Dear design office,

We run hire fleets of trolleys at golf courses, and we maintain and repair them ourselves. Too many players now want to walk without pushing, so we need a remote-controlled electric golf trolley that carries one bag and goes ahead of the player. We would take 3,000 a year.

It must carry a 30 kg bag at up to 8.5 km/h and climb short slopes of 15 % on grass. One charge has to last an 18-hole round, about 8 km. We keep our 12 V chargers and our 433 MHz handsets, so it has to work with both. The drive may take 400 W in all. A stop command must work even if the control electronics hang, and a trolley with a flat battery must still be easy to push home.

Our path gates are 650 mm wide. Staff lift the trolleys into vans, so we want no more than 11.1 kg with the battery, and they must fold by hand without tools. The grip should suit players who want it anywhere from 900 to 1,000 mm high. People lean on it to lift the front over kerbs: allow 200 N downward, with or without a bag, and it must not go over backwards.

The trolleys live outdoors in rain, mud and wet grass. Players expect places for an umbrella (handles of 16 to 30 mm), a scorecard, two balls and a bottle of up to 65 mm, and a USB type A outlet that gives 250 mA for a GPS unit.

Hirers are not gentle. Our workshops have ordinary hand tools, and one fitter should be able to change a failed drive in half an hour. Wearing parts should be standard sizes where possible.

Regards,
Fleet manager

## Design

**What the grass and the golfer ask**

I start with the drive. Trolley and bag together come to about 43 kg, or 419 N. On a 15 % slope, with a rolling resistance on grass that I take as 0.08, the pull is 419 × 0.148 + 33 = 95 N. On 290 mm wheels that is 95 × 0.145 / 2 = 6.9 N m at each of two driven wheels. Level grass needs only 2.4 N m each.

The frame's worst case is the golfer. With no bag, 200 N on the grip tips the trolley back about 14 degrees until something behind the axle meets the ground. The grip is then 0.61 m behind the axle. Moments about the axle put 200 × 0.61 / 0.41 = 298 N on a support 0.41 m behind it. I take 490 N as the design load, to cover a jolt. The same push gives 200 × 0.56 = 110 N m at the foot of the mast.

**Two drives in one tube**

One motor with a differential would need a separate steering actuator. Two motors steer by running at different speeds, and 400 W splits into two of 200 W. The third wheel could swivel, but on a side slope a castor lets the nose wander downhill. I fix it and accept some scrub in turns. One end of its axle sits in a slot that moves 1 mm each way, about half a degree, to set straight running.

Motors under the frame would need two belts in the mud. Motors in the wheels would put their leads in the way whenever a wheel comes off. A 60 mm motor with a 63 mm gearhead is 178 mm long, and two of them end to end fit a 388 mm axle tube between the tyres. The axle is then also the motor housing.

The motor turns at about 4,200 rpm and the wheel at 155. A single planetary stage of 27:1 on a 15-tooth sun would need a ring of 390 teeth, 273 mm across at module 0.7. Two stages of 1 + 63/15 = 5.2 give 27:1 inside 60 mm. A worm would hold the trolley on a slope, but its shafts cross, so it would not lie in the tube. Each wheel gets 3.5 N m rated and 7.3 N m peak.

The 12 mm output shaft runs in two 6001 bearings. With the front lifted, each wheel carries (419 + 200) / 2 = 310 N, 76 mm outboard of the outer bearing's centre. That loads the outer bearing with 1.7 kN, against a static rating of about 2.4 kN. The weakest section is at the cross pin: 310 × 45 / 73 mm³ = 190 MPa. An outward push of 150 N at the ground adds 21.8 N m, which makes 490 MPa there and 3.0 kN on the bearing, past its rating. So the shaft is 420 stainless, quenched and tempered to yield at 600 MPa or more; its fatigue at the pin hole is to be worked out. The outer bearing must sit 7 mm further out, which brings it to 2.1 kN; its life under side knocks is to be tested.

The pin drives a coupling on the wheel. A sprung latch holds the wheel on the shaft in one of two grooves. In the outer one, 7 mm further out, the coupling clears the pin and the wheel runs free. That is how a flat trolley gets home.

**A frame that takes the shove**

The chassis is welded from 6061 tube. Two 18 × 3 mm rails run from the axle tube to a cross tube, which carries the front loop, the bag's foot hoop and the lower cradle. With the front wheel held up, the rails carry 86 N m from the grip and about 44 N m from the bag in the upper cradle. 130 N m / 2 / 459 mm³ is 142 MPa, against a yield of about 240 MPa. That yield holds only if the frames are heat-treated after welding, so they are.

The axle tube is bored after welding, because heat pulls it out of round. It is 67 mm outside, with a 63.5 mm bore at the ends for the gearheads. Over the middle 200 mm the bore is only 60.5 mm, which leaves 3.25 mm of wall under the welds.

Moving the axle back would also stop backward tipping, but it would take weight off the driven wheels. A roller on a removable arm stops it instead. With the roller only 0.26 m behind the axle, some 125 × 0.28 / 0.36 = 97 N on the grip would take the empty trolley over backwards, so it sits 0.42 m behind. The arm rises 6 degrees toward it, or the front wheel would lift only 0.07 m instead of 0.12 m. The 25 × 2.5 mm square arm sees 490 × 0.352 = 172 N m at its socket's mouth, or 112 MPa. The roller's 8 mm rivet sees 490 × 60 / 4 / 50 mm³ = 147 MPa if the roller bears only at its middle; a 6 mm one would see 350 MPa and might bend.

The mast is a 25 × 3 mm tube, stressed to 110 N m / 1,022 mm³ = 108 MPa; a bag in the upper cradle adds about 37 N m, or 36 MPa. Its foot turns between two cheeks, and a tab below the pivot bears on a cross bar. The golfer's push presses the tab onto the bar, so the knob behind it only has to keep it there. The knob runs on a swinging eye bolt: three turns slacken it, and it drops clear but stays on its bolt.

The handle hinge must hold in several positions. At its lowest useful setting it sees about 90 N m. Plain clamped faces at 16.5 mm radius under 2.15 kN would hold about 0.15 × 2,150 × 0.0165 = 5 N m. So I use two zinc rings of 72 face teeth. With 30-degree flanks and friction of 0.15 they would hold 90 N m at that same 2.15 kN, which takes about 3.4 N m on the ball knob. With 20-degree flanks, 90 / 0.0165 × tan(20° − 8.5°) = 1.1 kN is enough, or 1.8 N m on the knob. The handle tube lies 61 mm to the left of the mast, and the grip reaches back across the middle.

**Processes at 3,000 a year**

Tubes are sawn, bent and coped, and plates are laser-cut; neither needs much tooling. Wheels, cradle arms, tray and brackets are injection moulded, with draft. Wheels and roller are filled polypropylene, and the loaded brackets are glass-filled nylon. Planets number 36,000 a year, which suits sintering, and the oil in their pores lubricates them on their pins. The toothed rings are die-cast. Motors, bearings, battery, knobs and the quick-release axle are bought.

**Power and cables**

The 12 V, 18 Ah pack sits in a well of the tray, low between the rails. Pulling its plug isolates everything. The controller hangs under the deck, which takes its heat, in a gasketed box. The stop line clears a latch without the processor, and two relays then part the motors from their bridges and short them. A broken wire does the same, and so does a watchdog on the receiver board if that board hangs. One five-core cable runs inside mast, hinge and handle to the 433 MHz receiver.

**Building and mending it**

Frames are welded, heat-treated, bored and powder coated first. Gearmotors slide in from the ends, followed by controller, front wheel, mast, handle, accessories, rear wheels and battery. To change a drive, the fitter takes off the wheel, drives out the cross pin, pulls the end cap, opens the controller box to unplug the leads, and removes two M4 screws under the axle tube.

**Against the brief**

- Speed: missed. At 12 V, 16.2 rad/s × 0.145 m = 2.35 m/s, or 8.5 km/h, but the pack's three lithium-ion cells in series average about 11 V, which gives about 7.8 km/h. The pack needs four lithium iron phosphate cells (12.8 V), again of 18 Ah to last the round, and a larger well to hold them. The rails leave it no more width, so its height under the folded mast is to be checked.
- 15 % slope: to be tested. 6.9 of 7.3 N m is a thin margin, less 0.16 N m for each kilogram that brakes and new pack add, available only until the windings warm, and grip on wet grass is unproven.
- One round: to be tested. 33 N over 8 km is 74 Wh; at 43 % efficiency (57 W from 132 W at rated load) that takes 172 of about 200 Wh (18 Ah at 11.1 V), before hills.
- 12 V chargers: the pack is nominally 12 V; plug and charging voltage are to be tested. Lead-acid chargers, at 14.4 V, suit the new cells but could set the present ones on fire; lithium-ion chargers, at 12.6 V, would leave the new cells nearly empty. With those, the present cells must stay and the motors be wound for 11 V, with current limit and relays for 9 % more current. Which are yours?
- 400 W: met by a limit in the controller. The motors are sold as 200 W each, but at their 19 A limit both could draw 456 W. The controller caps the total at 400 W: at full current it lowers the motors' voltage to 400 / 38 = 10.5 V, which slows the climb but keeps its torque.
- Handsets: the receiver is on 433 MHz; pairing is to be tested.
- Stop: missed on a slope. The key works without the controller's processor, but the handset's stop still needs the receiver board in the handle; if that board hangs, its watchdog stops the trolley. Both are to be tested. There is no parking brake, so a stopped trolley can creep on a slope, and no separate emergency button. The stop line must also set a spring-applied brake on each motor, in a longer axle tube.
- Pushing home: the freewheel groove frees the wheels, but the roller reaches behind the grip, so room for the feet is to be tested.
- Width: met as drawn. 590 mm, and 604 mm with both wheels in freewheel. The brakes' longer axle tube may add 40 mm at most, or the trolley will not pass your 650 mm gates. Whether both brakes and the leads fit the 24 + 40 = 64 mm then left between the motors is to be checked.
- Mass: missed. I estimate 12.9 kg against 11.1; the gearmotors take 4.1 kg and the rear wheels 2.5 kg. New pack and brakes add more, so even with the 1.6 kg battery lifted separately it stays above 11.1 kg; what weight could your staff accept?
- Folding: met, with two knobs and no tools; the cradle arms must be swung aside first.
- Grip height: partly met. The range is covered, but only by settings at about 874, 910, 946, 980 and 1,012 mm. Rings of 36 teeth would double the steps; the finer teeth are to be load-tested. Are steps of about 35 mm fine enough for you?
- 30 kg bag: to be tested. Rails and mast stay below yield by calculation, but the fatigue of their welds is to be worked out; the moulded wheels are unproven. Rough handling is to be tested too.
- 200 N push: with no bag, met by calculation on the level but missed uphill. The grip overhangs the roller by 0.20 m, and the trolley's 127 N acts about 0.44 m ahead of the roller, so it takes some 127 × 0.44 / 0.20 = 279 N to send it over backwards. Facing up a 15 % slope the overhang is 0.20 + 0.15 × 0.82 = 0.32 m, and, as the weight then also acts nearer the roller, less than 127 × 0.44 / 0.32 = 175 N is enough, so the roller must sit further back. With a bag it is to be tested. The hinge depends on a well-tightened knob.
- Weather: to be tested, chiefly at the axle tube's end caps, which clear the shaft by 0.5 mm and must get a sealing lip.
- Accessories: met for size, with a socket for umbrella handles of 14 to 34 mm, a 164 × 160 mm scorecard box, two 43.2 mm ball cups, a 75 mm bottle net and 300 mA at the USB outlet. The umbrella's pivots suit only light wind and must be made stronger; for what wind?
- Drive change in half an hour: to be tested.
- Standard wearing parts: partly met. Bearings, pins and knobs are standard; tyres, gears and couplings are our own. For the tyres a standard size must be sought, with rims to suit.

The model that follows does not have the brakes, the changes to bearings, roller arm, end caps, tyres and umbrella pivots, nor the new battery or motor windings, yet. We will not release it without them, nor before you have answered on chargers, weight, grip steps and wind.

design.py (build123d, millimetres) builds the pieces and their assembly, and ends with product, the parts list, where each made piece names the folder of its shop programs. Its other words: bodies: what moves as one, the first standing still; joins: how the copies of a body hold; joints: a tree, each at 0 in the pose drawn; stops: copies that meet at the end of a range; couples: gears, screws, belts and cables; rolls: how it runs on the floor; springs: their two ends; cables: drawn only; order: each copy with the way it comes from, and how far; show: about six seconds of the product at work; along: threaded on before the wire is fixed; limbs: a latch, tab or flap that bends as part of its piece; carries: the load of its use; yearly: how many are made in a year; spec: the ratings, loads, sizes and flows of such a product; turn: leaves its place by turning; drives: what moves each axis; tools: tool points with their payload. Part 1 of 4:

FILE: design.py
"""Remote-controlled electric golf trolley. The front wheel points to -y; the golfer's left is +x."""

import math

from build123d import *


SIDES = (1, -1)  # left, right
DRAFT = 1
FINE_DRAFT = 0.6  # on deep walls, and where a nut or a screw head bears
LEAD_IN = 0.5
CLEAR = {3: 3.4, 4: 4.5, 5: 5.5, 6: 6.6, 8: 9}  # clearance holes of metric screws
PITCH = {3: 0.5, 4: 0.7, 5: 0.8, 6: 1, 8: 1.25}
PILOT = {2.2: 1.7, 2.9: 2.3, 3.5: 2.8}  # pilot holes of tapping screws
TAPPING_CLEAR = 3.2  # for 2.9
NUT = {3: (5.5, 2.4), 4: (7, 3.2), 5: (8, 4.7), 6: (10, 5.2)}  # ISO 4032: across flats, height
WASHER_T = 1.6


def sin(degrees):
    return math.sin(math.radians(degrees))


def cos(degrees):
    return math.cos(math.radians(degrees))


def tan(degrees):
    return math.tan(math.radians(degrees))


def place(origin, x_dir, z_dir):
    return Location(Plane(origin, x_dir, z_dir))


FLIP = Rot(180, 0, 0)
SIDE_VIEW = Location(Plane.YZ)  # local x is rearward, local y is up, local z is to the left

# ---- Rear wheels
WIDTH = 590
TYRE_D, TYRE_W, TYRE_BORE = 290, 71, 271.6
LUG_H, LUG_ROWS, LUG_SIDE, LUG_STEP = 1.6, 52, 13, 13.5
AXLE_Z = TYRE_D / 2
WHEEL_X = (WIDTH - TYRE_W) / 2
RIM_W, RIM_R, RIM_WALL = 70, 137.8, 4  # the tyre is stretched 1.5 % over it
RIM_KEYS, KEY_PLAY, KEY_HEADROOM = (10, 14, 3, 2.2), 0.2, 0.6  # count, length, width, height; they lock the tyre sideways and against turning
SPOKES, SPOKE_TIP, SPOKE_VALLEY, SPOKE_DEPTH, SPOKE_WALL = 5, 15, 46, 25, 2.8
SPOKE_RIBS = (62, 98)
WEB_Z, WEB_T = 15, 3
HUB_D, HUB_DEPTH, HUB_BORE, HUB_TUBE, HUB_BOLT_R = 54, 43.5, 12.2, 19, 22
COUPLING_L, PIN_SLOT = 20, (31, 4.3, 6.5)
LATCH_W, LATCH_T, LATCH_HALF, LATCH_BITE, LATCH_TRAVEL = 18, 4, 28, 1.5, 2.2
LATCH_BUTTON, LATCH_SPRING_D, LATCH_SPRING_L, LATCH_PLAY = (12, 36), 3.8, 15, 0.2
LATCH_Z, LATCH_SPRING_WIRE = WEB_Z + WEB_T, 0.45
PAD_D, PAD_H, HUB_CAP_T, HUB_DOME = 64, LATCH_T + 2 * LATCH_PLAY, 2.6, (22, 13)
COUPLING_X = WHEEL_X + WEB_Z - HUB_DEPTH - COUPLING_L

# ---- Gearmotors; distances are from the middle of the axle tube
UNIT_D, MOTOR_D = 63, 60  # gearhead, motor
MOTOR_REAR, MOTOR_FACE, MOTOR_PILOT, MOTOR_SCREW_R, MOTOR_LEAD_R = 12, 121, 22, 17, 14
PLATE_T, PILOT_LIP = 9, 2
RING_D, RING_L, TIE_R, TIE_ANGLES, TIE_L = 60, 24, 26.5, (90, 210, 330), 50
MODULE, SUN_TEETH, PLANET_TEETH, SHIFT, BACKLASH = 0.7, 15, 24, 0.2, 0.07
RING_TEETH = SUN_TEETH + 2 * PLANET_TEETH
STAGE = 1 + RING_TEETH / SUN_TEETH
PLANET_R = MODULE * (SUN_TEETH + PLANET_TEETH) / 2
PLANET_ANGLES = (0, 120, 240)
GEAR_W, END_PLAY, THRUST_T, THRUST_D, THRUST_BORE = 8, 0.2, 0.5, 42, 13
CARRIER_D, CARRIER_T, CARRIER_HUB = 38, 5, (18, 7.5)
PLANET_PIN, PLANET_PIN_SEAT, PLANET_BORE = (5, 12), 4.97, 5.05  # the oil-soaked planets run on m6 dowels with 0.04 of play
PINION_SEAT, PINION_FLAT, SPIGOT_D, SHAFT_FLATS = 5, 2, 4, 9
RING_X = MOTOR_FACE + PLATE_T
STAGE_1_X = RING_X + THRUST_T + END_PLAY
CARRIER_1_X = STAGE_1_X + GEAR_W + END_PLAY
STAGE_2_X = CARRIER_1_X + CARRIER_T + END_PLAY
CARRIER_2_X = STAGE_2_X + GEAR_W + 2 * END_PLAY
SHAFT_D, JOURNAL_D, COLLAR_D, COLLAR_T = 12, 11.95, 15, 2  # the bearings slip over the wheel's journal to their seat
BEARING_X = CARRIER_2_X + CARRIER_HUB[1] + COLLAR_T
AXLE_BEARING, BEARING_GAP = (12, 28, 8), 9  # 6001-2RS
BEARING_SPAN = 2 * AXLE_BEARING[2] + BEARING_GAP
BORE_CLIP, SHAFT_CLIP = (29.4, 1.3, 1.2), (11.5, 1.1, 1)  # DIN 472 28 and DIN 471 12: groove, its width, ring
HOUSING_X, HOUSING_END = RING_X + RING_L, 190
TIE_HEAD_X = MOTOR_FACE + 1.5 + TIE_L
UNIT_SCREWS_X = (125.5, 182)
UNIT_TAP, UNIT_DRILL = 10, 13
LIGHTENING_HOLES, LIGHTENING_R, LIGHTENING_D, LIGHTENING_DEPTH = 6, 23, 11, 27  # round the bearing seat, under the tube cap
DRIVE_PIN, DRIVE_PIN_X = (4, 30), COUPLING_X + 3.5
GROOVE_D, GROOVE_W, FREEWHEEL_SHIFT = 9, PAD_H, 7
GROOVES_X = (WHEEL_X + LATCH_Z, WHEEL_X + LATCH_Z + FREEWHEEL_SHIFT)  # drive, freewheel
SHAFT_TIP = 292.5
DRIVES = [place((0, 0, AXLE_Z), (0, side, 0), (side, 0, 0)) for side in SIDES]
WHEELS = [drive * Pos(0, 0, WHEEL_X) for drive in DRIVES]

# ---- Chassis: one plane that falls toward the front axle; u runs rearward along it, w up from it
AXLE_TUBE_D, AXLE_TUBE_WALL, AXLE_TUBE_L = 67, 3.5, 388
AXLE_BORE, UNIT_SLOT, WIRE_HOLE = UNIT_D + 0.5, 4.2, 20  # bored after welding
MOTOR_BORE, LAND_L, LAND_CONE = MOTOR_D + 0.5, 202, 59  # the wall stays thick under the welds of rails, cheeks and gussets
MOTOR_LEAD_D, SUPPLY_LEAD_D, MOTOR_LEADS = 3, 4, [(sx * 2.5, sy * 2.5) for sx in SIDES for sy in SIDES]
WHEELBASE, FRAME_SLOPE = 521, 9
FRONT_D, FRONT_W, FRONT_BORE = 152, 40, 136
FRAME = Location((0, -WHEELBASE, FRONT_D / 2), (FRAME_SLOPE, 0, 0))
_, AXLE_U, AXLE_W = (FRAME.inverse() * Pos(0, 0, AXLE_Z)).position
RAIL_D, RAIL_WALL, RAIL_X, TUBE_PLAY, CAP_GRIP = 18, 3, 62.5, 0.25, 0.5
CROSS_D, CROSS_WALL, CROSS_L, CROSS_U = 30, 2.5, 160, 102
CROSS = FRAME * Pos(0, CROSS_U, 0)
RAIL_U = CROSS_U + 0.5
LOOP_U, LOOP_LEG, LOOP_WALL = CROSS_U - 0.5, 133, 2  # the bend clears the front tyre's shoulders by 5
LOOP_PATH = (LOOP_LEG, (RAIL_X, 180), LOOP_LEG)
AXLE_BUSH, TRACKING_TRAVEL = (13, 8.2, 20), 2  # welded through the loop's legs; the right one is slotted to set the tracking
HOOP_D, HOOP_WALL, HOOP_X, HOOP_LEG, HOOP_RISE, HOOP_START = 16, 2, 34, 168, 45, 3
HOOP_PATH = (HOOP_LEG, (HOOP_X, 180), HOOP_LEG)
HOOP = CROSS * Rot(-HOOP_RISE, 0, 0) * Pos(-HOOP_X, -HOOP_START, 0) * Rot(0, 0, -90)
FOOT_CAP_START, FOOT_CAP_WALL = 26, 1.8  # its lips clear the front tyre's sides by 4
POST_D, POST_WALL, POST_H, POST_FOOT = 19, 2, 62, 4

# ---- Bag cradles
CRADLE_D, CRADLE_WALL, CRADLE_R, CRADLE_ANGLE, CRADLE_LEG, CRADLE_END = 14, 1.5, 95, 52, 33, 7
CRADLE_PATH = (CRADLE_LEG, (CRADLE_R, 2 * CRADLE_ANGLE), CRADLE_LEG)
CRADLE_COPE = CRADLE_D / 2 + 0.05
SLEEVE_D, SLEEVE_FROM = 17, 7
UPPER_CRADLE = Location((0, -12, 722), (-28, 0, 0))
LOWER_CRADLE = Location((CROSS * Pos(0, 0, POST_H)).position, (-42, 0, 0))
ARM_L, ARM_H, ARM_TIP_H, ARM_FORK, ARM_PIVOT, ARM_CORD = 94, 24, 16, 13, 4.2, (87, 3.5)
ARM_POSES = ((UPPER_CRADLE, 1, -5), (UPPER_CRADLE, -1, 0), (LOWER_CRADLE, 1, 16), (LOWER_CRADLE, -1, 15))  # degrees inward
CORD_D, CORD_BALL_D, CORD_BALLS = 3.5, 27, ((92, -204, 632), (-46, -595, 161))


def cradle_point(side, along):
    """A point on a cradle's straight leg, so far past the bend."""
    return Vector(side * (CRADLE_R * sin(CRADLE_ANGLE) + along * cos(CRADLE_ANGLE)), -CRADLE_R * (1 - cos(CRADLE_ANGLE)) - along * sin(CRADLE_ANGLE))


ARMS = [cradle * Pos(cradle_point(side, CRADLE_LEG - CRADLE_END)) * Rot(0, 0, -90 - side * inward) for cradle, side, inward in ARM_POSES]

# ---- Front wheel
FRONT_LUG_H, FRONT_LUG_ROWS, FRONT_LUG_SIDE, FRONT_LUG_STEP = 1.2, 38, 6.6, 7
FRONT_BEARING, FRONT_HUB_W, FRONT_STRETCH, FRONT_WINDOWS = (8, 22, 7), 34, 1.7, (6, 41, 30)  # 608-2RS; count, radius, size
FRONT_RIM_R, FRONT_KEYS = FRONT_BORE / 2 + FRONT_STRETCH, (6, 12, 3, 2)  # as on the rear rims
FRONT_SEAT_D = FRONT_BEARING[1] - 0.08  # bored after moulding
FRONT_ROD_D, FRONT_ROD_L, FRONT_SLEEVE_D, FRONT_SLEEVE_BORE = 8, 165, 12, 8.2
LOOP_IN, LOOP_OUT = RAIL_X - AXLE_BUSH[2] / 2, RAIL_X + AXLE_BUSH[2] / 2  # the bushes' faces
FRONT_SLEEVE_L = LOOP_IN - FRONT_HUB_W / 2
FRONT_SPACER_L = FRONT_HUB_W - 2 * FRONT_BEARING[2]
EYE_SPACER_L, EYE_T, AXLE_NUT_D, AXLE_NUT_L = 6.5, 2, 14, 16
EYE_X = LOOP_OUT + EYE_SPACER_L + EYE_T / 2
LUG_U, LUG_T, CAM_X, CAM_HEAD_D = 34, 4, 10.5, 16
FRONT_AXLE = FRAME * SIDE_VIEW

# ---- Mast
MAST_D, MAST_WALL, MAST_LEG, MAST_R, MAST_LEAN = 25, 3, 100, 1060, 9
MAST_PATH = (MAST_LEG, (MAST_R, 2 * MAST_LEAN), MAST_LEG)
PIVOT_Y, PIVOT_Z, PIVOT_BORE = 30, 212, 8.2  # for an ISO 7379 shoulder screw 8 x 50
MAST_H = 2 * (MAST_LEG * cos(MAST_LEAN) + MAST_R * sin(MAST_LEAN))
MAST = SIDE_VIEW * Pos(PIVOT_Y, PIVOT_Z, 0)
CHEEK_GAP, CHEEK_T, CHEEK_R, CHEEK_FEET = 34, 8, 15, (8, 112)  # feet: degrees round the axle tube
FOOT_W, FOOT_R, TAB_T, TAB_DROP = CHEEK_GAP - 2 * WASHER_T - 0.6, 13, 12, 36
LOCK_DROP, LOCK_BAR, LOCK_BAR_RISE, KNOB_THREAD = 26, (25, 18), 2, 14
SWING_BOLT, SWING_EYE, SWING_PIN_D, SWING_BACK, SWING_SLOT = (8, 35), (18, 9), 8, 10, 9.5  # DIN 444 M8; its pin lies 10 ahead of the tab
LOCK = place((0, PIVOT_Y + FOOT_R, PIVOT_Z - LOCK_DROP), (1, 0, 0), (0, 1, 0))
SWING = LOCK * Pos(0, 0, -TAB_T - SWING_BACK)
BALL_KNOB_D, BALL_KNOB_CENTRE = 42, 23
STRUT_DOWN, CABLE_EXIT, GROMMET_HOLE = 80, 114, 7  # the handle cable's small plug passes this hole
STRUT_ROOT = Vector(0, PIVOT_Y + STRUT_DOWN * sin(MAST_LEAN), PIVOT_Z + MAST_H - STRUT_DOWN * cos(MAST_LEAN))
STRUT_WAY = STRUT_ROOT - UPPER_CRADLE.position
STRUT_MITRE = STRUT_WAY.get_angle(Vector(0, sin(MAST_LEAN), -cos(MAST_LEAN)))


def on_mast(along):
    """A frame on the mast's centre line, so far from the pivot: z runs up the tube, x to the left."""
    turned = min(max((along - MAST_LEG) / MAST_R, 0), math.radians(2 * MAST_LEAN))
    lean, straight = MAST_LEAN - math.degrees(turned), along - MAST_LEG - turned * MAST_R
    y = MAST_LEG * sin(MAST_LEAN) + MAST_R * (cos(lean) - cos(MAST_LEAN)) + straight * sin(lean)
    z = MAST_LEG * cos(MAST_LEAN) + MAST_R * (sin(MAST_LEAN) - sin(lean)) + straight * cos(lean)
    return Location((0, PIVOT_Y + y, PIVOT_Z + z), (-lean, 0, 0))


# ---- Handle hinge
BARREL_D, BARREL_L, BARREL_GAP, BARREL_TUBE = 48, 52.5, 1, 30  # the tube stands 30 from the mouth
BARREL_BORE, BARREL_DEPTH, BARREL_CABLE_HOLE, HINGE_BOLT_L = 33, 39, 16, 120
TOOTH_RING, TOOTH_RING_SEAT, HINGE_TEETH, LOBE_D, LOBES = (28, 38), 5, 72, 6, 4
HINGE_SPRING_D, HINGE_SPRING_WIRE, HINGE_LIFT = 11.6, 1.2, 2
HINGE_Z = PIVOT_Z + MAST_H
HANDLE_X = 2 * BARREL_TUBE + BARREL_GAP
HANDLE_RISE, HANDLE_SLOPE, HANDLE_LEG, HANDLE_R, HANDLE_TOP_L, HANDLE_WALL = 39, 21, 45, 700, 218, 2
HANDLE_PATH = (HANDLE_LEG, (HANDLE_R, HANDLE_SLOPE - HANDLE_RISE), HANDLE_TOP_L)
HANDLE = SIDE_VIEW * Pos(PIVOT_Y, HINGE_Z, HANDLE_X)
MAST_BARREL = SIDE_VIEW * Pos(PIVOT_Y, HINGE_Z, BARREL_TUBE) * Rot(0, 0, MAST_LEAN - 90)
HANDLE_BARREL = HANDLE * Pos(0, 0, -BARREL_TUBE) * Rot(0, 0, HANDLE_RISE) * FLIP

# ---- Handle; in TOP, y runs along the straight end of the tube and z up from it
TOP = Location((HANDLE_X,
                PIVOT_Y + HANDLE_LEG * cos(HANDLE_RISE) + HANDLE_R * (sin(HANDLE_RISE) - sin(HANDLE_SLOPE)),
                HINGE_Z + HANDLE_LEG * sin(HANDLE_RISE) + HANDLE_R * (cos(HANDLE_SLOPE) - cos(HANDLE_RISE))), (HANDLE_SLOPE, 0, 0))
RIGHTWARD = place((0, 0, 0), (0, -1, 0), (-1, 0, 0))  # z out of the tube's right side, y up
GRIP_AT, GRIP_BAR_D, GRIP_BAR_WALL, GRIP_BAR_L = 187, 22, 1.5, 134
GRIP_D, GRIP_FROM, GRIP_STUDS, GRIP_STUD_STEP, GRIP_STUD_FROM = 28, 19, (8, 10), 10.5, 20
KEYPAD_AT, KEYPAD_L, KEYPAD_W, KEYPAD_RIM, KEYPAD_TOP, KEYPAD_WALL = 116, 112, 22, 8.5, 21.5, 1.8
KEYPAD_SCREW_Y, KEYPAD_SCREW_SINK, KEYS_Y, LAMPS_X, LAMPS_Y, FILM = 50, 2.5, (0, 10), (-4, 0, 4), 18, (18.5, 90, 0.15)
HANDLE_BOARD, HANDLE_BOARD_Z, HANDLE_BOARD_SCREW_Y = (16, 88, 1.6), 14.6, 40
HANDLE_SOCKETS = {"cable": (30, 10), "usb": (18, 8), "speed": (6, 8)}  # JST SH, under the board: the place of each, and its hole in the tube
AERIAL_Y = -34
FILM_CORNER, KEY_WINDOW, HANDLE_BOARD_HOLE = 4, (12.5, 20), 2.4
KEYPAD = TOP * Pos(0, KEYPAD_AT, 0)
POT_AT, POT_HOLE, POT_FACE, POT_HOLDER, POT_HOLDER_H, POT_SCREW_Y = 118, 15, 13.5, (32, 16.4, 16), 5, 12
POT = TOP * Pos(0, POT_AT, 0) * RIGHTWARD
SPEED_KNOB_D, SPEED_KNOB_H, SPEED_KNOB_Z = 28, 13, 19
END_CAP_D, END_CAP_T, END_CAP_SPIGOT, USB_A = 28, 3, 12.5, (13.1, 5.7, 14)  # USB type A receptacle shell
HANDLE_END = TOP * Pos(0, HANDLE_TOP_L, 0) * Rot(-90, 0, 0)

# ---- Accessory bracket, umbrella socket and scorecard box
BRACKET_AT, BRACKET_W, BRACKET_HALF, BRACKET_WALL, BRACKET_SPLIT, BRACKET_FLANGE = 27, 38, 27.5, 2.6, 0.75, 4
BRACKET_SCREWS = (13, 21.7)  # along and across the tube
BRACKET_LOBE, BRACKET_LOBE_R, BRACKET_FIN = (48, 2), 19, (26, 2.6, 31)  # fin: place, thickness, top
BRACKET_PEG = (6, 2.5)  # keys the bracket to the tube
ROSETTE_TEETH, ROSETTE_H, ROSETTE_LIFT = 24, 1.5, 1.2
ROSETTES = {"knuckle": (15.6, 18.4), "umbrella": (10.5, 14.5), "scorecard": (7, 10.6)}
BRACKET = TOP * Pos(0, BRACKET_AT + BRACKET_W / 2, 0) * Rot(90, 0, 0)
BRACKET_CAP = TOP * Pos(0, BRACKET_AT, 0) * RIGHTWARD
CAP_SHOULDER, CAP_DEPTH, CAP_ARM_D, CAP_ARM_Y, CAP_ARM_L = 24, 42, 22, -13.5, 69.5
KNUCKLE_T, KNUCKLE_RISE, KNUCKLE_DRUM_R, KNUCKLE_DRUM, KNUCKLE_FLOOR = 14, 44, 15, (5.5, 28), 4
KNUCKLE = BRACKET * Pos(*BRACKET_LOBE, -ROSETTE_H)
KNUCKLE_MID = -ROSETTE_H - KNUCKLE_T / 2
SOCKET_D, SOCKET_WALL, SOCKET_FLOOR, SOCKET_TOP, SOCKET_TEETH_X, SOCKET_BOSS_X = 42.6, 2.6, 24, 176, -2.5, 7
SOCKET_RIB, SOCKET_SCREW_Z, SOCKET_SCREW_L = (32, 14, 76), 124, 40  # reach, width, length; the screw clamps handles of 14 to 34
SOCKET_BOSS_R, SOCKET_GUSSETS, SOCKET_GUSSET_T, SOCKET_GUSSET_REACH = 7, ((-10, -9), (0, 5), (10, -9)), 3, (10, 15)  # the foot of each; reach at the pivot and at the floor
UMBRELLA = Pos((KNUCKLE * Pos(KNUCKLE_DRUM[1] + ROSETTE_H - SOCKET_TEETH_X, KNUCKLE_RISE, KNUCKLE_MID)).position)
CARD_TURN, CARD_POST_W, CARD_POST_H, CARD_POST_T, CARD_SCREWS = 32, 25, 45, 19, (5.5, 11)
CARD_POST = BRACKET_CAP * Pos(0, CAP_ARM_Y, CAP_ARM_L + ROSETTE_H) * Rot(0, 0, CARD_TURN)
CARD_SEAT = Pos(0, CARD_POST_H - (CARD_POST_T - CARD_SCREWS[1]) * tan(FINE_DRAFT), CARD_SCREWS[1]) * Rot(-FINE_DRAFT, 0, 0) * place((0, 0, 0), (0, 0, -1), (0, 1, 0))
CARD_BOX = CARD_POST * CARD_SEAT
BOX_SIZE, BOX_CENTRE, BOX_H, BOX_WALL, BOX_CORNER, LID_H = (164, 160), (-47, -4), 18, 2.2, 14, 10
BALL_RINGS, BALL_RING_BORE, BALL_RING_H = ((-104, -22), (-54, -22)), 43.2, 12  # each takes a golf ball, 42.67 by the Rules of Golf
BALL_Z, BALL_DOME_TOP, BALL_BEAD, BALL_FINGERS = -6, 12, (41.9, -10.2), (3, 7, 2)  # bead: bore, height; fingers: count, width, slit
LID_HINGES_X, LID_HINGE_Y, LID_LUG_W, LID_PIN = (-106, 10), BOX_CENTRE[1] - BOX_SIZE[1] / 2 - 4, 4, (2, 12)
BOX_RIB_Y, BOX_RIB_H, BOX_RIB_T = CARD_POST_W / 2 + 2, 10, 1.6
CATCH = Pos(BOX_CENTRE[0] - 14, BOX_CENTRE[1] + BOX_SIZE[1] / 2, BOX_H)  # on the box's rear rim
CATCH_W, CATCH_T, CATCH_L, CATCH_OUT, CATCH_BITE, CATCH_PLAY = 12, 1.2, 11, 1.6, 0.8, 0.25
CATCH_SLOPE = 35  # of the hook's back, from the way the lid lifts: a thumb opens it

# ---- Drink holder
DRINK_AT, DRINK_SWING, DRINK_DROOP = 305, -30, 8
DRINK = on_mast(DRINK_AT) * Rot(0, 0, DRINK_SWING) * Rot(0, -DRINK_DROOP, 0)
CLAMP_SIZE, CLAMP_SPLIT, CLAMP_BACK, CLAMP_SCREW_Y, CLAMP_WALL, CLAMP_FLOOR = (54, 26), 3, 18, 19.5, 2.6, 3.2
DRINK_RING_D, DRINK_RING_X, DRINK_PAD_T = 90, 81, 4
NET_D, NET_T, NET_TOP, NET_H, NET_MESH = 77, 1, -3, 110, (24, 13, 7.6, 9.4)
BOTTLE_BASE_H, BOTTLE_BASE_WALL = 16, 1.8
DRINK_AXIS = DRINK * Pos(-DRINK_RING_X, 0, 0)

# ---- Deck, controller and battery tray
DECK_T, DECK_HALF, DECK_FRONT, DECK_EAR = 2.5, 70, 446, (104, 44)
DECK_W = RAIL_D / 2
DECK_REAR = AXLE_U - math.sqrt((AXLE_TUBE_D / 2) ** 2 - (DECK_W - AXLE_W) ** 2)
DECK = FRAME * Pos(0, DECK_FRONT, DECK_W)  # under the middle of its front edge
SINK_HALF, SINK_Y, SINK_L, SINK_BEND_R, SINK_FOOT = 48, 7, 62, 2.5, 9.5
SINK = DECK * place((0, SINK_Y, 0), (-1, 0, 0), (0, 1, 0))  # on its rear face
GASKET_T, GASKET_SQUEEZED, GASKET_W, GASKET_OVER = 3, 2, 4, 0.8
TUB_WALL, TUB_SIZE, TUB_Y, TUB_FLOOR = 2, (105, 42), 22, SINK_L + SINK_BEND_R + DECK_T - GASKET_SQUEEZED
TUB = DECK * Pos(0, TUB_Y, -GASKET_SQUEEZED)  # in the middle of its rim
TUB_SCREW_X, TUB_SCREW_OUT = 34, 7.5  # in the heat sink's foot
SEAL_R, SEAL_DROP, SEAL_LIP, SEAL_GRIP = 7, DECK_W - AXLE_W - GASKET_SQUEEZED, (1.5, 1), 0.55  # lip: width, thickness
MAIN_BOARD, MAIN_BOARD_DROP, MAIN_BOARD_HOLES, STANDOFF_L = (96, 58, 1.6), 33, (84, 48), 4
MAIN_BOARD_AT = SINK * Pos(0, -MAIN_BOARD_DROP, STANDOFF_L)
BRIDGES_AT, MOTOR_SOCKETS_AT, SUPPLY_AT, SIGNAL_AT = ((-36.2, 9), (36.2, 9)), ((-4, 9), (4, 9)), (4, -20.4), (-28, -23.5)  # on the board
POWER_SOCKET, POWER_HOLE = (-88, TUB_Y), 20.2
SIGNAL_ENTRY = (22, 58)  # to the left, and below the rim
TRAY = Pos(0, -170, 112)
TRAY_FRAME = TRAY.inverse() * FRAME
TRAY_WALL, TRAY_HALF, TRAY_REAR, TRAY_SKIRT, NOSE_R, NOSE_BACK = 2.5, 75, 86.5, 1, 78, -20
SCOOP_R, SCOOP_Z, NOSE_FOOT, WELL_HALF, WELL_FLOOR, WELL_TAPER, WELL_LIP = 24, 34, -7, 50.5, -34, 0.9, 36
TRAY_SCREWS_U = (362, 428)
BATTERY = (98, 101, 90)
WELL_Y = (NOSE_BACK + TRAY_REAR - TRAY_WALL) / 2
STRAP_W, STRAP_T, STRAP_Y = 38, 1.5, 42

# ---- Anti-tip roller
TIP_RISE = 6
TIP_FRAME = Pos(0, 0, AXLE_Z) * Rot(TIP_RISE, 0, 0) * Pos(0, 0, -AXLE_Z)  # turned about the axle, so that the arm rises to the roller
TIP_SOCKET, TIP_SOCKET_Y, TIP_ARM, TIP_BOLT_Y, TIP_BOLT_HOLE = (30, 2.2), (-15, 65), (25, 2.5), 45, 5.2
TIP_Z = AXLE_Z - AXLE_TUBE_D / 2 - TIP_SOCKET[0] / 2
GUSSET_T, GUSSET_FEET, GUSSET_TOE, GUSSET_LAP = 4, (-35, -120), 4, 18  # feet: degrees round the axle tube; lap: down the socket's side
ROLLER_D, ROLLER_W, ROLLER_Y, ROLLER_Z, ROLLER_PIN = 72, 56, 417, 91, 8
HOOD_T, HOOD_W, HOOD_RISE, HOOD_TOP = 2.5, 65, 42, (-43, 17)
HOOD_PLATE_T, HOOD_SIDE_L, HOOD_REAR_L, HOOD_REAR_ANGLE = 5, 47, 36, 57
HOOD = TIP_FRAME * Pos(0, ROLLER_Y, ROLLER_Z + HOOD_RISE)
TIP_ARM_L = ROLLER_Y + HOOD_TOP[0]

LOW = (Align.CENTER, Align.CENTER, Align.MIN)
HIGH = (Align.CENTER, Align.CENTER, Align.MAX)
ALONG_X, ALONG_Y = (0, 90, 0), (-90, 0, 0)


# ======== Sketches and features that several pieces share
def half_section(*points):
    """The (radius, z) outline of a round piece."""
    with BuildSketch(Plane.XZ) as section:
        Polygon(*points, align=None)
    return section.sketch


def ring_section(outer, wall, plane=Plane.XY):
    with BuildSketch(plane) as section:
        Circle(outer / 2)
        Circle(outer / 2 - wall, mode=Mode.SUBTRACT)
    return section.sketch


def centre_line(legs, start=(0, 0), heading=0):
    """A bent tube's path: straight lengths, and bends as (radius, degrees to the left)."""
    at = Vector(start)
    with BuildLine() as path:
        for leg in legs:
            way = Vector(cos(heading), sin(heading))
            if isinstance(leg, tuple):
                at = JernArc(at, way, *leg) @ 1
                heading += leg[1]
            else:
                at = Line(at, at + way * leg) @ 1
    return path.wire()


def bent_tube(outer, wall, legs, start=(0, 0), heading=0):
    with BuildPart() as tube:
        sweep(ring_section(outer, wall, Plane(Vector(start), (0, 0, 1), (cos(heading), sin(heading), 0))), centre_line(legs, start, heading))
    return tube.part


def bush_outline(outer, bore, length, edge=0.3):
    return [(bore / 2, edge), (bore / 2 + edge, 0), (outer / 2 - edge, 0), (outer / 2, edge), (outer / 2, length - edge),
            (outer / 2 - edge, length), (bore / 2 + edge, length), (bore / 2, length - edge)]


def bush(outer, bore, length, edge=0.3):
    with BuildPart() as sleeve:
        revolve(half_section(*bush_outline(outer, bore, length, edge)))
    return sleeve.part


def ring_wall(inner, outer, root, tip, draft=FINE_DRAFT):
    """The section of a moulded ring that stands on z = root and thins toward z = tip."""
    lean = abs(tip - root) * tan(draft)
    return half_section((inner, root), (outer, root), (outer - lean, tip), (inner + lean if inner else 0, tip))


def cored_hole(size, narrow, *mouths):
    """The room of a moulded hole: it has its size at z = narrow, and widens to each mouth."""
    with BuildPart() as hole:
        revolve(half_section((0, min(narrow, *mouths)), *[(size / 2 + abs(z - narrow) * tan(FINE_DRAFT), z) for z in sorted((narrow, *mouths))], (0, max(narrow, *mouths))))
    return hole.part


def blind_thread(size, thread_depth, drill_depth):
    """The room of a blind tapped hole, from z = 0 downward."""
    core = (size - PITCH[size]) / 2
    with BuildPart() as hole:
        revolve(half_section((0, 1), (size / 2, 1), (size / 2, -thread_depth), (core, -thread_depth), (core, -drill_depth), (0, -drill_depth - core * tan(31))))
    return hole.part


def gear_outline(teeth, shift, addendum=1, dedendum=1.25, thinning=BACKLASH / 2, turn=0):
    """Involute teeth of 20 degrees, the first centred on +x."""
    pitch_r = MODULE * teeth / 2
    base_r, tip_r, root_r = pitch_r * cos(20), pitch_r + MODULE * (addendum + shift), pitch_r - MODULE * (dedendum - shift)

    def flank(radius, tooth, side):
        pressure = math.acos(min(base_r / radius, 1))
        half = (MODULE * (math.pi / 2 + 2 * shift * tan(20)) - thinning) / (2 * pitch_r) + tan(20) - math.radians(20) - math.tan(pressure) + pressure
        angle = turn + 360 * tooth / teeth + side * math.degrees(half)
        return radius * cos(angle), radius * sin(angle)

    foot_r = max(base_r, root_r)
    with BuildSketch() as outline:
        with BuildLine():
            for tooth in range(teeth):
                for side in SIDES:
                    ThreePointArc(*[flank(radius, tooth, side) for radius in (foot_r, 0.6 * foot_r + 0.4 * tip_r, tip_r)])
                    if foot_r > root_r:
                        Line(flank(root_r, tooth, side), flank(foot_r, tooth, side))
                Line(flank(tip_r, tooth, -1), flank(tip_r, tooth, 1))
                Line(flank(root_r, tooth, 1), flank(root_r, tooth + 1, -1))
        make_face()
    return outline.sketch


def face_teeth(inner, outer, teeth=ROSETTE_TEETH, flank=45, base=ROSETTE_H + 0.5):
    """A ring of face teeth about the pitch plane z = 0. It meshes with its like, turned over about x."""
    slope = math.degrees(math.asin(tan(90 / teeth) / tan(flank)))
    depth = inner * sin(slope)
    groove = Plane(origin=(0, 0, 0), x_dir=(0, 1, 0), z_dir=(cos(slope), 0, -sin(slope))).offset(inner / 2)
    with BuildPart() as cutter:
        with BuildSketch(groove):
            Polygon(*[(side * rise * tan(flank), rise) for side, rise in ((-1, 0.25 * depth), (1, 0.25 * depth), (1, 3 * depth), (-1, 3 * depth))], align=None)
        extrude(amount=outer)
    with BuildPart() as ring:
        revolve(ring_wall(inner, outer, -base, 0.55 * depth, DRAFT))
        with PolarLocations(0, teeth, start_angle=90 / teeth):
            add(cutter.part, mode=Mode.SUBTRACT)
    return ring.part


def rim_keys(radius, keys, z, play=0):
    """The blocks that stand on a rim about the height z; with play, their pockets in the tyre."""
    count, length, width, height = keys
    with BuildPart() as blocks:
        with BuildSketch(Plane.XY.offset(z)):
            with PolarLocations(radius + height, count):
                Rectangle(height + 1.5, length + 2 * play, align=(Align.MAX, Align.CENTER))
        extrude(amount=width / 2 + play, both=True, taper=DRAFT)
    return blocks.part


def diamond_tyre(outer, bore, width, lug_h, rows, side, step, keys, keys_z):
    """A rubber band with rows of three and of two diamond lugs by turns, and with pockets for the rim's keys."""
    with BuildPart() as lugs:
        with BuildSketch(Plane.YZ.offset(outer / 2 - lug_h - 0.5)):
            with Locations(*[(0, k * step) for k in (-2, 0, 2)]):
                Rectangle(side + lug_h, side + lug_h, rotation=45)
        extrude(amount=lug_h + 1, taper=20)
        with BuildSketch(Plane(Rot(0, 0, 360 / rows) * SIDE_VIEW).offset(outer / 2 - lug_h - 0.5)):
            with Locations(*[(0, k * step) for k in (-1, 1)]):
                Rectangle(side + lug_h, side + lug_h, rotation=45)
        extrude(amount=lug_h + 1, taper=20)
        Cylinder(outer / 2, width - 2, rotation=(0, 0, 180), mode=Mode.INTERSECT)
    crown = outer / 2 - lug_h
    with BuildPart() as tyre:
        revolve(half_section((bore / 2, 1 - width / 2), (bore / 2 + 1, -width / 2), (crown - 0.6, -width / 2), (crown, 0.6 - width / 2),
                             (crown, width / 2 - 0.6), (crown - 0.6, width / 2), (bore / 2 + 1, width / 2), (bore / 2, width / 2 - 1)))
        with PolarLocations(0, rows // 2):
            add(lugs.part)
        add(rim_keys(bore / 2 + KEY_HEADROOM, keys, keys_z, KEY_PLAY), mode=Mode.SUBTRACT)
    return tyre.part


def folded_flange(thickness, radius, angle, leg, plane):
    """The section of a flange that leaves the sheet's underside at the plane's origin, along +x, and folds down."""
    with BuildSketch(plane) as section:
        with BuildLine():
            way = Vector(cos(angle), -sin(angle))
            inner = JernArc((0, 0), (1, 0), radius, -angle) @ 1
            outer = JernArc((0, thickness), (1, 0), radius + thickness, -angle) @ 1
            Polyline(inner, inner + way * leg, outer + way * leg, outer)
            Line((0, 0), (0, thickness))
        make_face()
    return section.sketch


def nut_well(size, depth):
    """A hexagonal pocket that a nut is pressed into, from its floor on z = 0 upward. The screw draws the nut onto the floor."""
    with BuildPart() as well:
        with BuildSketch():
            RegularPolygon(NUT[size][0] / 2 - 0.05, 6, major_radius=False)
        extrude(amount=depth, taper=-FINE_DRAFT)
    return well.part


# ======== Chassis
def make_axle_tube():
    with BuildPart() as tube:
        with BuildSketch(Plane.XY):
            with Locations((0, AXLE_BORE / 2)):
                wall = Rectangle(AXLE_TUBE_L, (AXLE_TUBE_D - AXLE_BORE) / 2, align=(Align.CENTER, Align.MIN))
            chamfer(wall.vertices().group_by(Axis.Y)[0], LEAD_IN)
            with Locations((0, AXLE_BORE / 2)):  # the land round the motors; its cones lead them in
                Trapezoid(LAND_L, (AXLE_BORE - MOTOR_BORE) / 2, LAND_CONE, rotation=180, align=(Align.CENTER, Align.MIN))
        revolve(axis=Axis.X)
        with GridLocations(2 * UNIT_SCREWS_X[0], 0, 2, 1):
            Cylinder(CLEAR[4] / 2, AXLE_TUBE_D, align=HIGH, mode=Mode.SUBTRACT)
        with BuildSketch():  # a gearmotor slides in with its outer screw started; the slot guides and stops it
            with GridLocations(AXLE_TUBE_L, 0, 2, 1):
                SlotCenterToCenter(AXLE_TUBE_L - 2 * UNIT_SCREWS_X[1], UNIT_SLOT)
        extrude(amount=-AXLE_TUBE_D, mode=Mode.SUBTRACT)
        Cylinder(WIRE_HOLE / 2, AXLE_TUBE_D, rotation=(90 + FRAME_SLOPE, 0, 0), align=LOW, mode=Mode.SUBTRACT)  # motor leads
    return tube.part


def make_rail():
    with BuildPart() as rail:
        extrude(ring_section(RAIL_D, RAIL_WALL, Plane.YZ), DECK_REAR - RAIL_U)
        with Locations((AXLE_U - RAIL_U, AXLE_W, 0)):
            Cylinder(AXLE_TUBE_D / 2, 2 * RAIL_D, mode=Mode.SUBTRACT)  # coped to the axle tube
        with Locations(*[(u - RAIL_U, 0, 0) for u in TRAY_SCREWS_U]):
            Cylinder(PILOT[3.5] / 2, RAIL_D, rotation=ALONG_Y, align=LOW, mode=Mode.SUBTRACT)
    return rail.part


def make_cross_tube():
    with BuildPart() as tube:
        extrude(ring_section(CROSS_D, CROSS_WALL, Plane.YZ), CROSS_L / 2, both=True)
        with GridLocations(2 * RAIL_X, 0, 2, 1):  # sockets of rails and loop
            Cylinder((RAIL_D + TUBE_PLAY) / 2, 2 * CROSS_D, rotation=ALONG_Y, mode=Mode.SUBTRACT)
        with GridLocations(2 * HOOP_X, 0, 2, 1):
            Cylinder((HOOP_D + TUBE_PLAY) / 2, CROSS_D, rotation=(90 - HOOP_RISE, 0, 0), align=LOW, mode=Mode.SUBTRACT)
        Cylinder((POST_D + TUBE_PLAY) / 2, CROSS_D, align=LOW, mode=Mode.SUBTRACT)
    return tube.part


def make_front_loop():
    with BuildPart() as loop:
        add(bent_tube(RAIL_D, LOOP_WALL, LOOP_PATH))
        with Locations((LOOP_U, RAIL_X, 0)):
            Cylinder((AXLE_BUSH[0] + TUBE_PLAY) / 2, 3 * RAIL_X, rotation=ALONG_Y, mode=Mode.SUBTRACT)
    return loop.part


def make_axle_bush():
    return bush(*AXLE_BUSH)


def make_tracking_bush():
    with BuildPart() as slotted:
        add(make_axle_bush())
        with BuildSketch():
            SlotCenterToCenter(TRACKING_TRAVEL, AXLE_BUSH[1])
        extrude(amount=AXLE_BUSH[2], mode=Mode.SUBTRACT)
    return slotted.part


def make_foot_hoop():
    return bent_tube(HOOP_D, HOOP_WALL, HOOP_PATH)


def make_foot_cap():
    leg = HOOP_LEG - FOOT_CAP_START
    with BuildPart() as cap:
        with BuildSketch(Plane.YZ.offset(FOOT_CAP_START)):
            Circle(HOOP_D / 2 + FOOT_CAP_WALL)
            Circle(HOOP_D / 2 - 0.1, mode=Mode.SUBTRACT)
            with Locations((0, -HOOP_D / 4)):  # open underneath; its lips close round the hoop
                Rectangle(2 * HOOP_D, HOOP_D, align=(Align.CENTER, Align.MAX), mode=Mode.SUBTRACT)
        sweep(path=centre_line((leg, (HOOP_X, 180), leg), (FOOT_CAP_START, 0)))
    return cap.part


def make_cradle_post():
    with BuildPart() as post:
        extrude(ring_section(POST_D, POST_WALL, Plane.YZ.offset(1)), POST_H - POST_FOOT - 1)
        Cylinder(CRADLE_COPE, 2 * POST_D, mode=Mode.SUBTRACT)
    return post.part


def make_cradle():
    with BuildPart() as cradle:
        add(bent_tube(CRADLE_D, CRADLE_WALL, CRADLE_PATH, cradle_point(1, CRADLE_LEG), 180 - CRADLE_ANGLE))
        with Locations(*[cradle_point(side, CRADLE_LEG - CRADLE_END) for side in SIDES]):
            Cylinder(ARM_PIVOT / 2, 2 * CRADLE_D, mode=Mode.SUBTRACT)
    return cradle.part


def make_cradle_arm():
    with BuildPart() as arm:
        with BuildSketch(Plane.XZ) as side:
            Polygon((-8, -ARM_H / 2), (30, -ARM_H / 2), (ARM_L, -ARM_TIP_H / 2), (ARM_L, ARM_TIP_H / 2), (30, ARM_H / 2), (-8, ARM_H / 2), align=None)
            fillet(side.vertices().group_by(Axis.X)[-1], 5)
        extrude(amount=8, both=True, taper=FINE_DRAFT)
        with BuildSketch(Plane.XZ) as windows:
            with Locations((ARM_FORK - 15, 0)):
                Rectangle(30, CRADLE_D)
            with Locations((ARM_FORK + 9, 0)):
                Rectangle(10, CRADLE_D + 1)
            Polygon((31, -7.5), (78, -4.8), (78, 4.8), (31, 7.5), align=None)
            fillet(windows.vertices(), 1.5)
        extrude(amount=8, both=True, taper=-FINE_DRAFT, mode=Mode.SUBTRACT)
        with BuildSketch() as plan:
            Circle(6.5)
            Polygon((0, -6.5), (70, -2.2), (ARM_L + 1, -2.2), (ARM_L + 1, 2.2), (70, 2.2), (0, 6.5), align=None)
        extrude(amount=ARM_H, both=True, mode=Mode.INTERSECT)
        with Locations(*[(ARM_CORD[0], 0, side * ARM_CORD[1]) for side in SIDES]):
            Cylinder(2, 10, rotation=ALONG_Y, mode=Mode.SUBTRACT)
        Cylinder(ARM_PIVOT / 2, 2 * ARM_H, mode=Mode.SUBTRACT)
    return arm.part


def cheek_outline():
    """About the mast pivot: rearward along x, up along y."""
    axle = Vector(-PIVOT_Y, AXLE_Z - PIVOT_Z)
    rear, front = [axle + Vector(cos(angle), sin(angle)) * (AXLE_TUBE_D / 2) for angle in CHEEK_FEET]
    with BuildSketch() as outline:
        with BuildLine():
            crown = CenterArc((0, 0), CHEEK_R, 0, 135)
            Polyline(crown @ 1, front + Vector(-1, 5), front)
            RadiusArc(front, rear, AXLE_TUBE_D / 2)
            Polyline(rear, rear + Vector(7, 1), (CHEEK_R, -TAB_DROP), crown @ 0)
        make_face()
    return outline.sketch


SWING_IN_CHEEK = (FOOT_R - TAB_T - SWING_BACK, -LOCK_DROP)


def make_cheek():
    with BuildPart() as cheek:
        extrude(cheek_outline(), CHEEK_T, dir=(0, 0, 1))
        Cylinder(PIVOT_BORE / 2, 3 * CHEEK_T, mode=Mode.SUBTRACT)
        with Locations(SWING_IN_CHEEK):
            Cylinder(SWING_PIN_D / 2, 3 * CHEEK_T, mode=Mode.SUBTRACT)
    return cheek.part


LOCK_FORK = SWING_BACK + SWING_EYE[0] / 2 - 1  # to the centre of its round end


def make_lock_bar():
    with BuildPart() as bar:
        with Locations((0, -LOCK_BAR_RISE, 0)):
            Box(CHEEK_GAP, LOCK_BAR[1], LOCK_BAR[0], align=HIGH)
        with BuildSketch(Plane.XZ):  # the fork of the swing bolt's eye
            SlotCenterToCenter(2 * LOCK_FORK, SWING_SLOT, rotation=90)
        extrude(amount=LOCK_BAR[1], both=True, mode=Mode.SUBTRACT)
        with Locations((0, 0, -SWING_BACK)):
            Cylinder(SWING_PIN_D / 2, 2 * CHEEK_GAP, rotation=ALONG_X, mode=Mode.SUBTRACT)
    return bar.part


def tracking_lug_outline():
    with BuildSketch() as outline:
        with Locations((RAIL_D / 4, 0)):
            RectangleRounded(EYE_X - RAIL_X + 8 - RAIL_D / 4, 13, 1, align=(Align.MIN, Align.CENTER))
        Circle(RAIL_D / 2, mode=Mode.SUBTRACT)
        with Locations((EYE_X - RAIL_X, 0)):
            Circle(CLEAR[5] / 2, mode=Mode.SUBTRACT)
    return outline.sketch


def make_tracking_lug():
    with BuildPart() as lug:
        extrude(tracking_lug_outline(), LUG_T)
    return lug.part


def deck_outline():
    """Whole over the controller box: it is the box's roof."""
    rear, (reach, ear) = DECK_REAR - DECK_FRONT, DECK_EAR
    with BuildSketch() as outline:
        Polygon((-reach, 0), (DECK_HALF, 0), (DECK_HALF, rear), (-DECK_HALF, rear), (-DECK_HALF, ear), (-reach, ear), align=None)
        fillet(outline.vertices(), 4)
        with Locations(POWER_SOCKET):
            Circle(POWER_HOLE / 2, mode=Mode.SUBTRACT)
    return outline.sketch


def make_deck():
    with BuildPart() as deck:
        extrude(deck_outline(), DECK_T)
    return deck.part


BOARD_SCREWS = [(sx * MAIN_BOARD_HOLES[0] / 2, sy * MAIN_BOARD_HOLES[1] / 2 - MAIN_BOARD_DROP) for sx in SIDES for sy in SIDES]
BOARD_SCREW_SINK, STANDOFF_HOLE = 6.8, 4.2
TUB_SCREWS = [(side * TUB_SCREW_X, -SINK_L - SINK_BEND_R - DECK_T, TUB_SCREW_OUT) for side in SIDES]


def make_heat_sink():  # leads the bridges' heat to the deck; the box is drawn up against its foot
    with BuildPart() as sink:
        Box(2 * SINK_HALF, SINK_L, DECK_T, align=(Align.CENTER, Align.MAX, Align.MAX))
        extrude(folded_flange(DECK_T, SINK_BEND_R, 90, SINK_FOOT, Plane((0, -SINK_L, 0), (0, -1, 0), (1, 0, 0))), SINK_HALF, both=True)
        with Locations(*[Pos(*at, -DECK_T) * FLIP for at in BOARD_SCREWS]):
            CounterSinkHole(CLEAR[3] / 2, BOARD_SCREW_SINK / 2, 2 * DECK_T, 90)
        with Locations(*TUB_SCREWS):
            Cylinder(PILOT[2.9] / 2, 3 * DECK_T, rotation=ALONG_Y, mode=Mode.SUBTRACT)
    return sink.part


def make_tip_socket():
    size, wall = TIP_SOCKET
    with BuildPart() as socket:
        with BuildSketch(Plane.XY.offset(TIP_SOCKET_Y[0])):
            Rectangle(size, size)
            Rectangle(size - 2 * wall, size - 2 * wall, mode=Mode.SUBTRACT)
        extrude(amount=TIP_SOCKET_Y[1] - TIP_SOCKET_Y[0])
        with Locations((0, 0, TIP_BOLT_Y)):
            Cylinder(TIP_BOLT_HOLE / 2, 2 * size, rotation=ALONG_X, mode=Mode.SUBTRACT)
    return socket.part


def tip_gusset_outline():
    """About the axle: rearward along x, up along y."""
    rear, front = [Vector(cos(angle), sin(angle)) * (AXLE_TUBE_D / 2 + GUSSET_TOE) for angle in GUSSET_FEET]
    foot = -AXLE_TUBE_D / 2 - GUSSET_LAP
    with BuildSketch() as outline:
        Polygon((0, 0), front, (TIP_SOCKET_Y[0] + GUSSET_TOE, foot), (rear.X, foot), rear, align=None)
        Circle(AXLE_TUBE_D / 2, mode=Mode.SUBTRACT)
    return outline.sketch


def make_tip_gusset():  # one on each side of the socket leads the roller's moment round the axle tube's belly
    with BuildPart() as gusset:
        extrude(tip_gusset_outline(), GUSSET_T, dir=(0, 0, 1))
    return gusset.part


def make_tip_arm():
    size, wall = TIP_ARM
    with BuildPart() as arm:
        with BuildSketch():
            Rectangle(size, size)
            Rectangle(size - 2 * wall, size - 2 * wall, mode=Mode.SUBTRACT)
        extrude(amount=TIP_ARM_L)
        with Locations((0, 0, TIP_BOLT_Y)):
            Cylinder(TIP_BOLT_HOLE / 2, 2 * size, rotation=ALONG_X, mode=Mode.SUBTRACT)
    return arm.part


HOOD_HALF = HOOD_W / 2 - 2 * HOOD_T  # of the flat top
HOOD_MID, HOOD_TOP_L = sum(HOOD_TOP) / 2, HOOD_TOP[1] - HOOD_TOP[0]
HOOD_CORNER, HOOD_TIP_CORNER, HOOD_RELIEF = 10, 5, 1

def make_roller_hood():
    with BuildPart() as hood:
        with Locations((0, HOOD_MID, 0)):
            Box(2 * HOOD_HALF, HOOD_TOP_L, HOOD_T, align=HIGH)
        for side in SIDES:
            extrude(folded_flange(HOOD_T, HOOD_T, 90, HOOD_SIDE_L, Plane((side * HOOD_HALF, HOOD_MID - HOOD_RELIEF / 2, -HOOD_T), (side, 0, 0), (0, -side, 0))), (HOOD_TOP_L - HOOD_RELIEF) / 2, both=True)
        fillet(hood.edges().filter_by(Axis.X).group_by(Axis.Z)[0].group_by(Axis.Y)[-1], HOOD_CORNER)
        with BuildPart() as flange:
            extrude(folded_flange(HOOD_T, HOOD_T, HOOD_REAR_ANGLE, HOOD_REAR_L, Plane((0, HOOD_TOP[1], -HOOD_T), (0, 1, 0), (1, 0, 0))), HOOD_HALF - HOOD_RELIEF, both=True)
            fillet(flange.edges().filter_by(lambda edge: math.isclose(edge.length, HOOD_T)).group_by(Axis.Z)[0], HOOD_TIP_CORNER)
        with Locations((0, 0, -HOOD_RISE)):
            Cylinder(ROLLER_PIN / 2 + 0.1, 2 * HOOD_W, rotation=ALONG_X, mode=Mode.SUBTRACT)
    return hood.part


def hood_plate_outline():
    with BuildSketch() as outline:
        Rectangle(HOOD_W - 2 * HOOD_T, HOOD_T + HOOD_SIDE_L, align=(Align.CENTER, Align.MAX))
        chamfer(outline.vertices().group_by(Axis.Y)[-1], HOOD_T)
    return outline.sketch


def make_hood_plate():  # closes the hood's front, and carries the roller's load from both sides to the arm
    with BuildPart() as plate:
        extrude(hood_plate_outline(), HOOD_PLATE_T)
    return plate.part


def make_roller():
    with BuildPart() as roller:
        Cylinder(ROLLER_D / 2 - 1, 3)
        for side in SIDES:
            revolve(ring_wall(ROLLER_D / 2 - 3.6, ROLLER_D / 2, 0, side * ROLLER_W / 2, DRAFT))
            revolve(ring_wall(0, 8, 0, side * (HOOD_W / 2 - HOOD_T - LEAD_IN)))
        with BuildSketch():
            with PolarLocations(ROLLER_D / 4 + 1.5, 6):
                Rectangle(ROLLER_D / 2 - 7, 2.2)
        extrude(amount=ROLLER_W / 2 - 6, both=True, taper=FINE_DRAFT)
        add(cored_hole(ROLLER_PIN + 0.2, 0, -HOOD_W / 2, HOOD_W / 2), mode=Mode.SUBTRACT)
    return roller.part


# ======== Gearmotor
LIP_R = RING_D / 2 + 0.03
PLATE_OUTSIDE = [(UNIT_D / 2 - LEAD_IN, 0), (UNIT_D / 2, LEAD_IN), (UNIT_D / 2, PLATE_T + PILOT_LIP - 0.3), (UNIT_D / 2 - 0.3, PLATE_T + PILOT_LIP)]
PLATE_INSIDE = [(LIP_R + 0.3, PLATE_T + PILOT_LIP), (LIP_R, PLATE_T + PILOT_LIP - 0.3), (LIP_R, PLATE_T), (MOTOR_PILOT / 2 + 0.02, PLATE_T), (MOTOR_PILOT / 2 + 0.02, 0)]
MOTOR_SCREW_SINK = 9.4


def make_motor_plate():
    with BuildPart() as plate:
        revolve(half_section(*PLATE_OUTSIDE, *PLATE_INSIDE))
        with Locations((0, 0, PLATE_T)):
            with PolarLocations(MOTOR_SCREW_R, 2):
                CounterSinkHole(CLEAR[4] / 2, MOTOR_SCREW_SINK / 2, counter_sink_angle=90)
            with PolarLocations(TIE_R, len(TIE_ANGLES), TIE_ANGLES[0]):
                Hole(1.5)  # M3
        with Locations(Pos(0, -UNIT_D / 2, UNIT_SCREWS_X[0] - MOTOR_FACE) * Rot(90, 0, 0)):
            add(blind_thread(4, UNIT_TAP, UNIT_DRILL), mode=Mode.SUBTRACT)
    return plate.part


HOUSING_L, SEAT_R, SEAT_Z = HOUSING_END - HOUSING_X, AXLE_BEARING[1] / 2, BEARING_X - HOUSING_X
HOUSING_POCKET, HOUSING_MOUTH = (CARRIER_D / 2 + 2, 4.5), 11
HOUSING_OUTSIDE = [(UNIT_D / 2 - 0.3, -PILOT_LIP), (UNIT_D / 2, 0.3 - PILOT_LIP), (UNIT_D / 2, HOUSING_L - LEAD_IN), (UNIT_D / 2 - LEAD_IN, HOUSING_L)]
HOUSING_INSIDE = [(HOUSING_MOUTH, HOUSING_L), (HOUSING_MOUTH, SEAT_Z + BEARING_SPAN), (SEAT_R, SEAT_Z + BEARING_SPAN), (SEAT_R, HOUSING_POCKET[1] + LEAD_IN),
                  (SEAT_R + LEAD_IN, HOUSING_POCKET[1]), HOUSING_POCKET, (HOUSING_POCKET[0], 0), (LIP_R, 0), (LIP_R, 0.3 - PILOT_LIP), (LIP_R + 0.3, -PILOT_LIP)]
TIE_BORE = 6.2


def make_bearing_housing():
    with BuildPart() as housing:
        revolve(half_section(*HOUSING_OUTSIDE, *HOUSING_INSIDE))
        with Locations((0, 0, SEAT_Z)):
            Cylinder(BORE_CLIP[0] / 2, BORE_CLIP[1], align=HIGH, mode=Mode.SUBTRACT)
        with Locations((0, 0, HOUSING_L)):
            with PolarLocations(TIE_R, len(TIE_ANGLES), TIE_ANGLES[0]):
                CounterBoreHole(CLEAR[3] / 2, TIE_BORE / 2, HOUSING_END - TIE_HEAD_X)
            with PolarLocations(LIGHTENING_R, LIGHTENING_HOLES):
                Hole(LIGHTENING_D / 2, LIGHTENING_DEPTH)
        with Locations(Pos(0, -UNIT_D / 2, UNIT_SCREWS_X[1] - HOUSING_X) * Rot(90, 0, 0)):
            add(blind_thread(4, UNIT_TAP, UNIT_DRILL), mode=Mode.SUBTRACT)
    return housing.part


BEARING_SPACER, INNER_SPACER = (AXLE_BEARING[1] - 0.2, 24, BEARING_GAP), (16, SHAFT_D + 0.2, BEARING_GAP)


def make_bearing_spacer():
    return bush(*BEARING_SPACER)


def make_inner_spacer():  # takes the press force from one inner ring to the other
    return bush(*INNER_SPACER)


def ring_gear_bore():
    return gear_outline(RING_TEETH, -SHIFT, addendum=1.25, dedendum=0.85, thinning=-BACKLASH / 2, turn=180 / RING_TEETH)


def make_ring_gear():
    with BuildPart() as ring:
        with BuildSketch():
            Circle(RING_D / 2)
            add(ring_gear_bore(), mode=Mode.SUBTRACT)
            with PolarLocations(TIE_R, len(TIE_ANGLES), TIE_ANGLES[0]):
                Circle(CLEAR[3] / 2, mode=Mode.SUBTRACT)
        extrude(amount=RING_L)
    return ring.part


def pinion_bore():
    with BuildSketch() as bore:
        Circle(PINION_SEAT / 2 + 0.05)
        with Locations((PINION_FLAT + 0.05, 0)):
            Rectangle(PINION_SEAT, PINION_SEAT, align=(Align.MIN, Align.CENTER), mode=Mode.SUBTRACT)
    return bore.sketch


def make_sun_gear():
    with BuildPart() as sun:
        extrude(gear_outline(SUN_TEETH, SHIFT), GEAR_W, dir=(0, 0, 1))
        extrude(pinion_bore(), GEAR_W, mode=Mode.SUBTRACT)
    return sun.part


def make_planet_gear():
    with BuildPart() as planet:
        extrude(gear_outline(PLANET_TEETH, -SHIFT, turn=180 / PLANET_TEETH), GEAR_W, dir=(0, 0, 1))
        Hole(PLANET_BORE / 2)
    return planet.part


def carrier_outline():
    with BuildSketch() as outline:
        Circle(CARRIER_D / 2)
        with PolarLocations(PLANET_R, len(PLANET_ANGLES)):
            Circle(PLANET_PIN_SEAT / 2, mode=Mode.SUBTRACT)
    return outline.sketch


def make_sun_carrier():
    with BuildPart() as carrier:
        extrude(gear_outline(SUN_TEETH, SHIFT), CARRIER_T + GEAR_W + 2 * END_PLAY, dir=(0, 0, 1))
        extrude(carrier_outline(), CARRIER_T)
        Hole(SPIGOT_D / 2)
    return carrier.part


def make_output_carrier():
    with BuildPart() as carrier:
        Cylinder(CARRIER_HUB[0] / 2, CARRIER_HUB[1], align=LOW)
        extrude(carrier_outline(), CARRIER_T)
        with BuildSketch():
            Circle(SHAFT_D / 2 + 0.03)
            Rectangle(SHAFT_FLATS + 0.06, 2 * SHAFT_D, mode=Mode.INTERSECT)
        extrude(amount=CARRIER_HUB[1], mode=Mode.SUBTRACT)
    return carrier.part


def make_thrust_washer():
    with BuildPart() as washer:
        extrude(ring_section(THRUST_D, (THRUST_D - THRUST_BORE) / 2), THRUST_T)
    return washer.part


SHAFT_L, SHAFT_FLAT_Z, SPIGOT_R = SHAFT_TIP - BEARING_X, CARRIER_2_X - BEARING_X, SPIGOT_D / 2 - 0.05
SHAFT_GROOVES = [(BEARING_SPAN, SHAFT_CLIP[1], SHAFT_CLIP[0]), *[(x - BEARING_X, GROOVE_W, GROOVE_D) for x in GROOVES_X]]  # start, width, diameter
SHAFT_OUTLINE = [(SPIGOT_R - LEAD_IN, SHAFT_FLAT_Z - GEAR_W), (SPIGOT_R, SHAFT_FLAT_Z - GEAR_W + LEAD_IN), (SPIGOT_R, SHAFT_FLAT_Z), (SHAFT_D / 2 - LEAD_IN, SHAFT_FLAT_Z),
                 (SHAFT_D / 2, SHAFT_FLAT_Z + LEAD_IN), (SHAFT_D / 2, -COLLAR_T), (COLLAR_D / 2, -COLLAR_T), (COLLAR_D / 2, 0), (SHAFT_D / 2, 0),
                 (SHAFT_D / 2, BEARING_SPAN), (JOURNAL_D / 2, BEARING_SPAN + SHAFT_CLIP[1]), (JOURNAL_D / 2, SHAFT_L - 2), (JOURNAL_D / 2 - 2, SHAFT_L)]
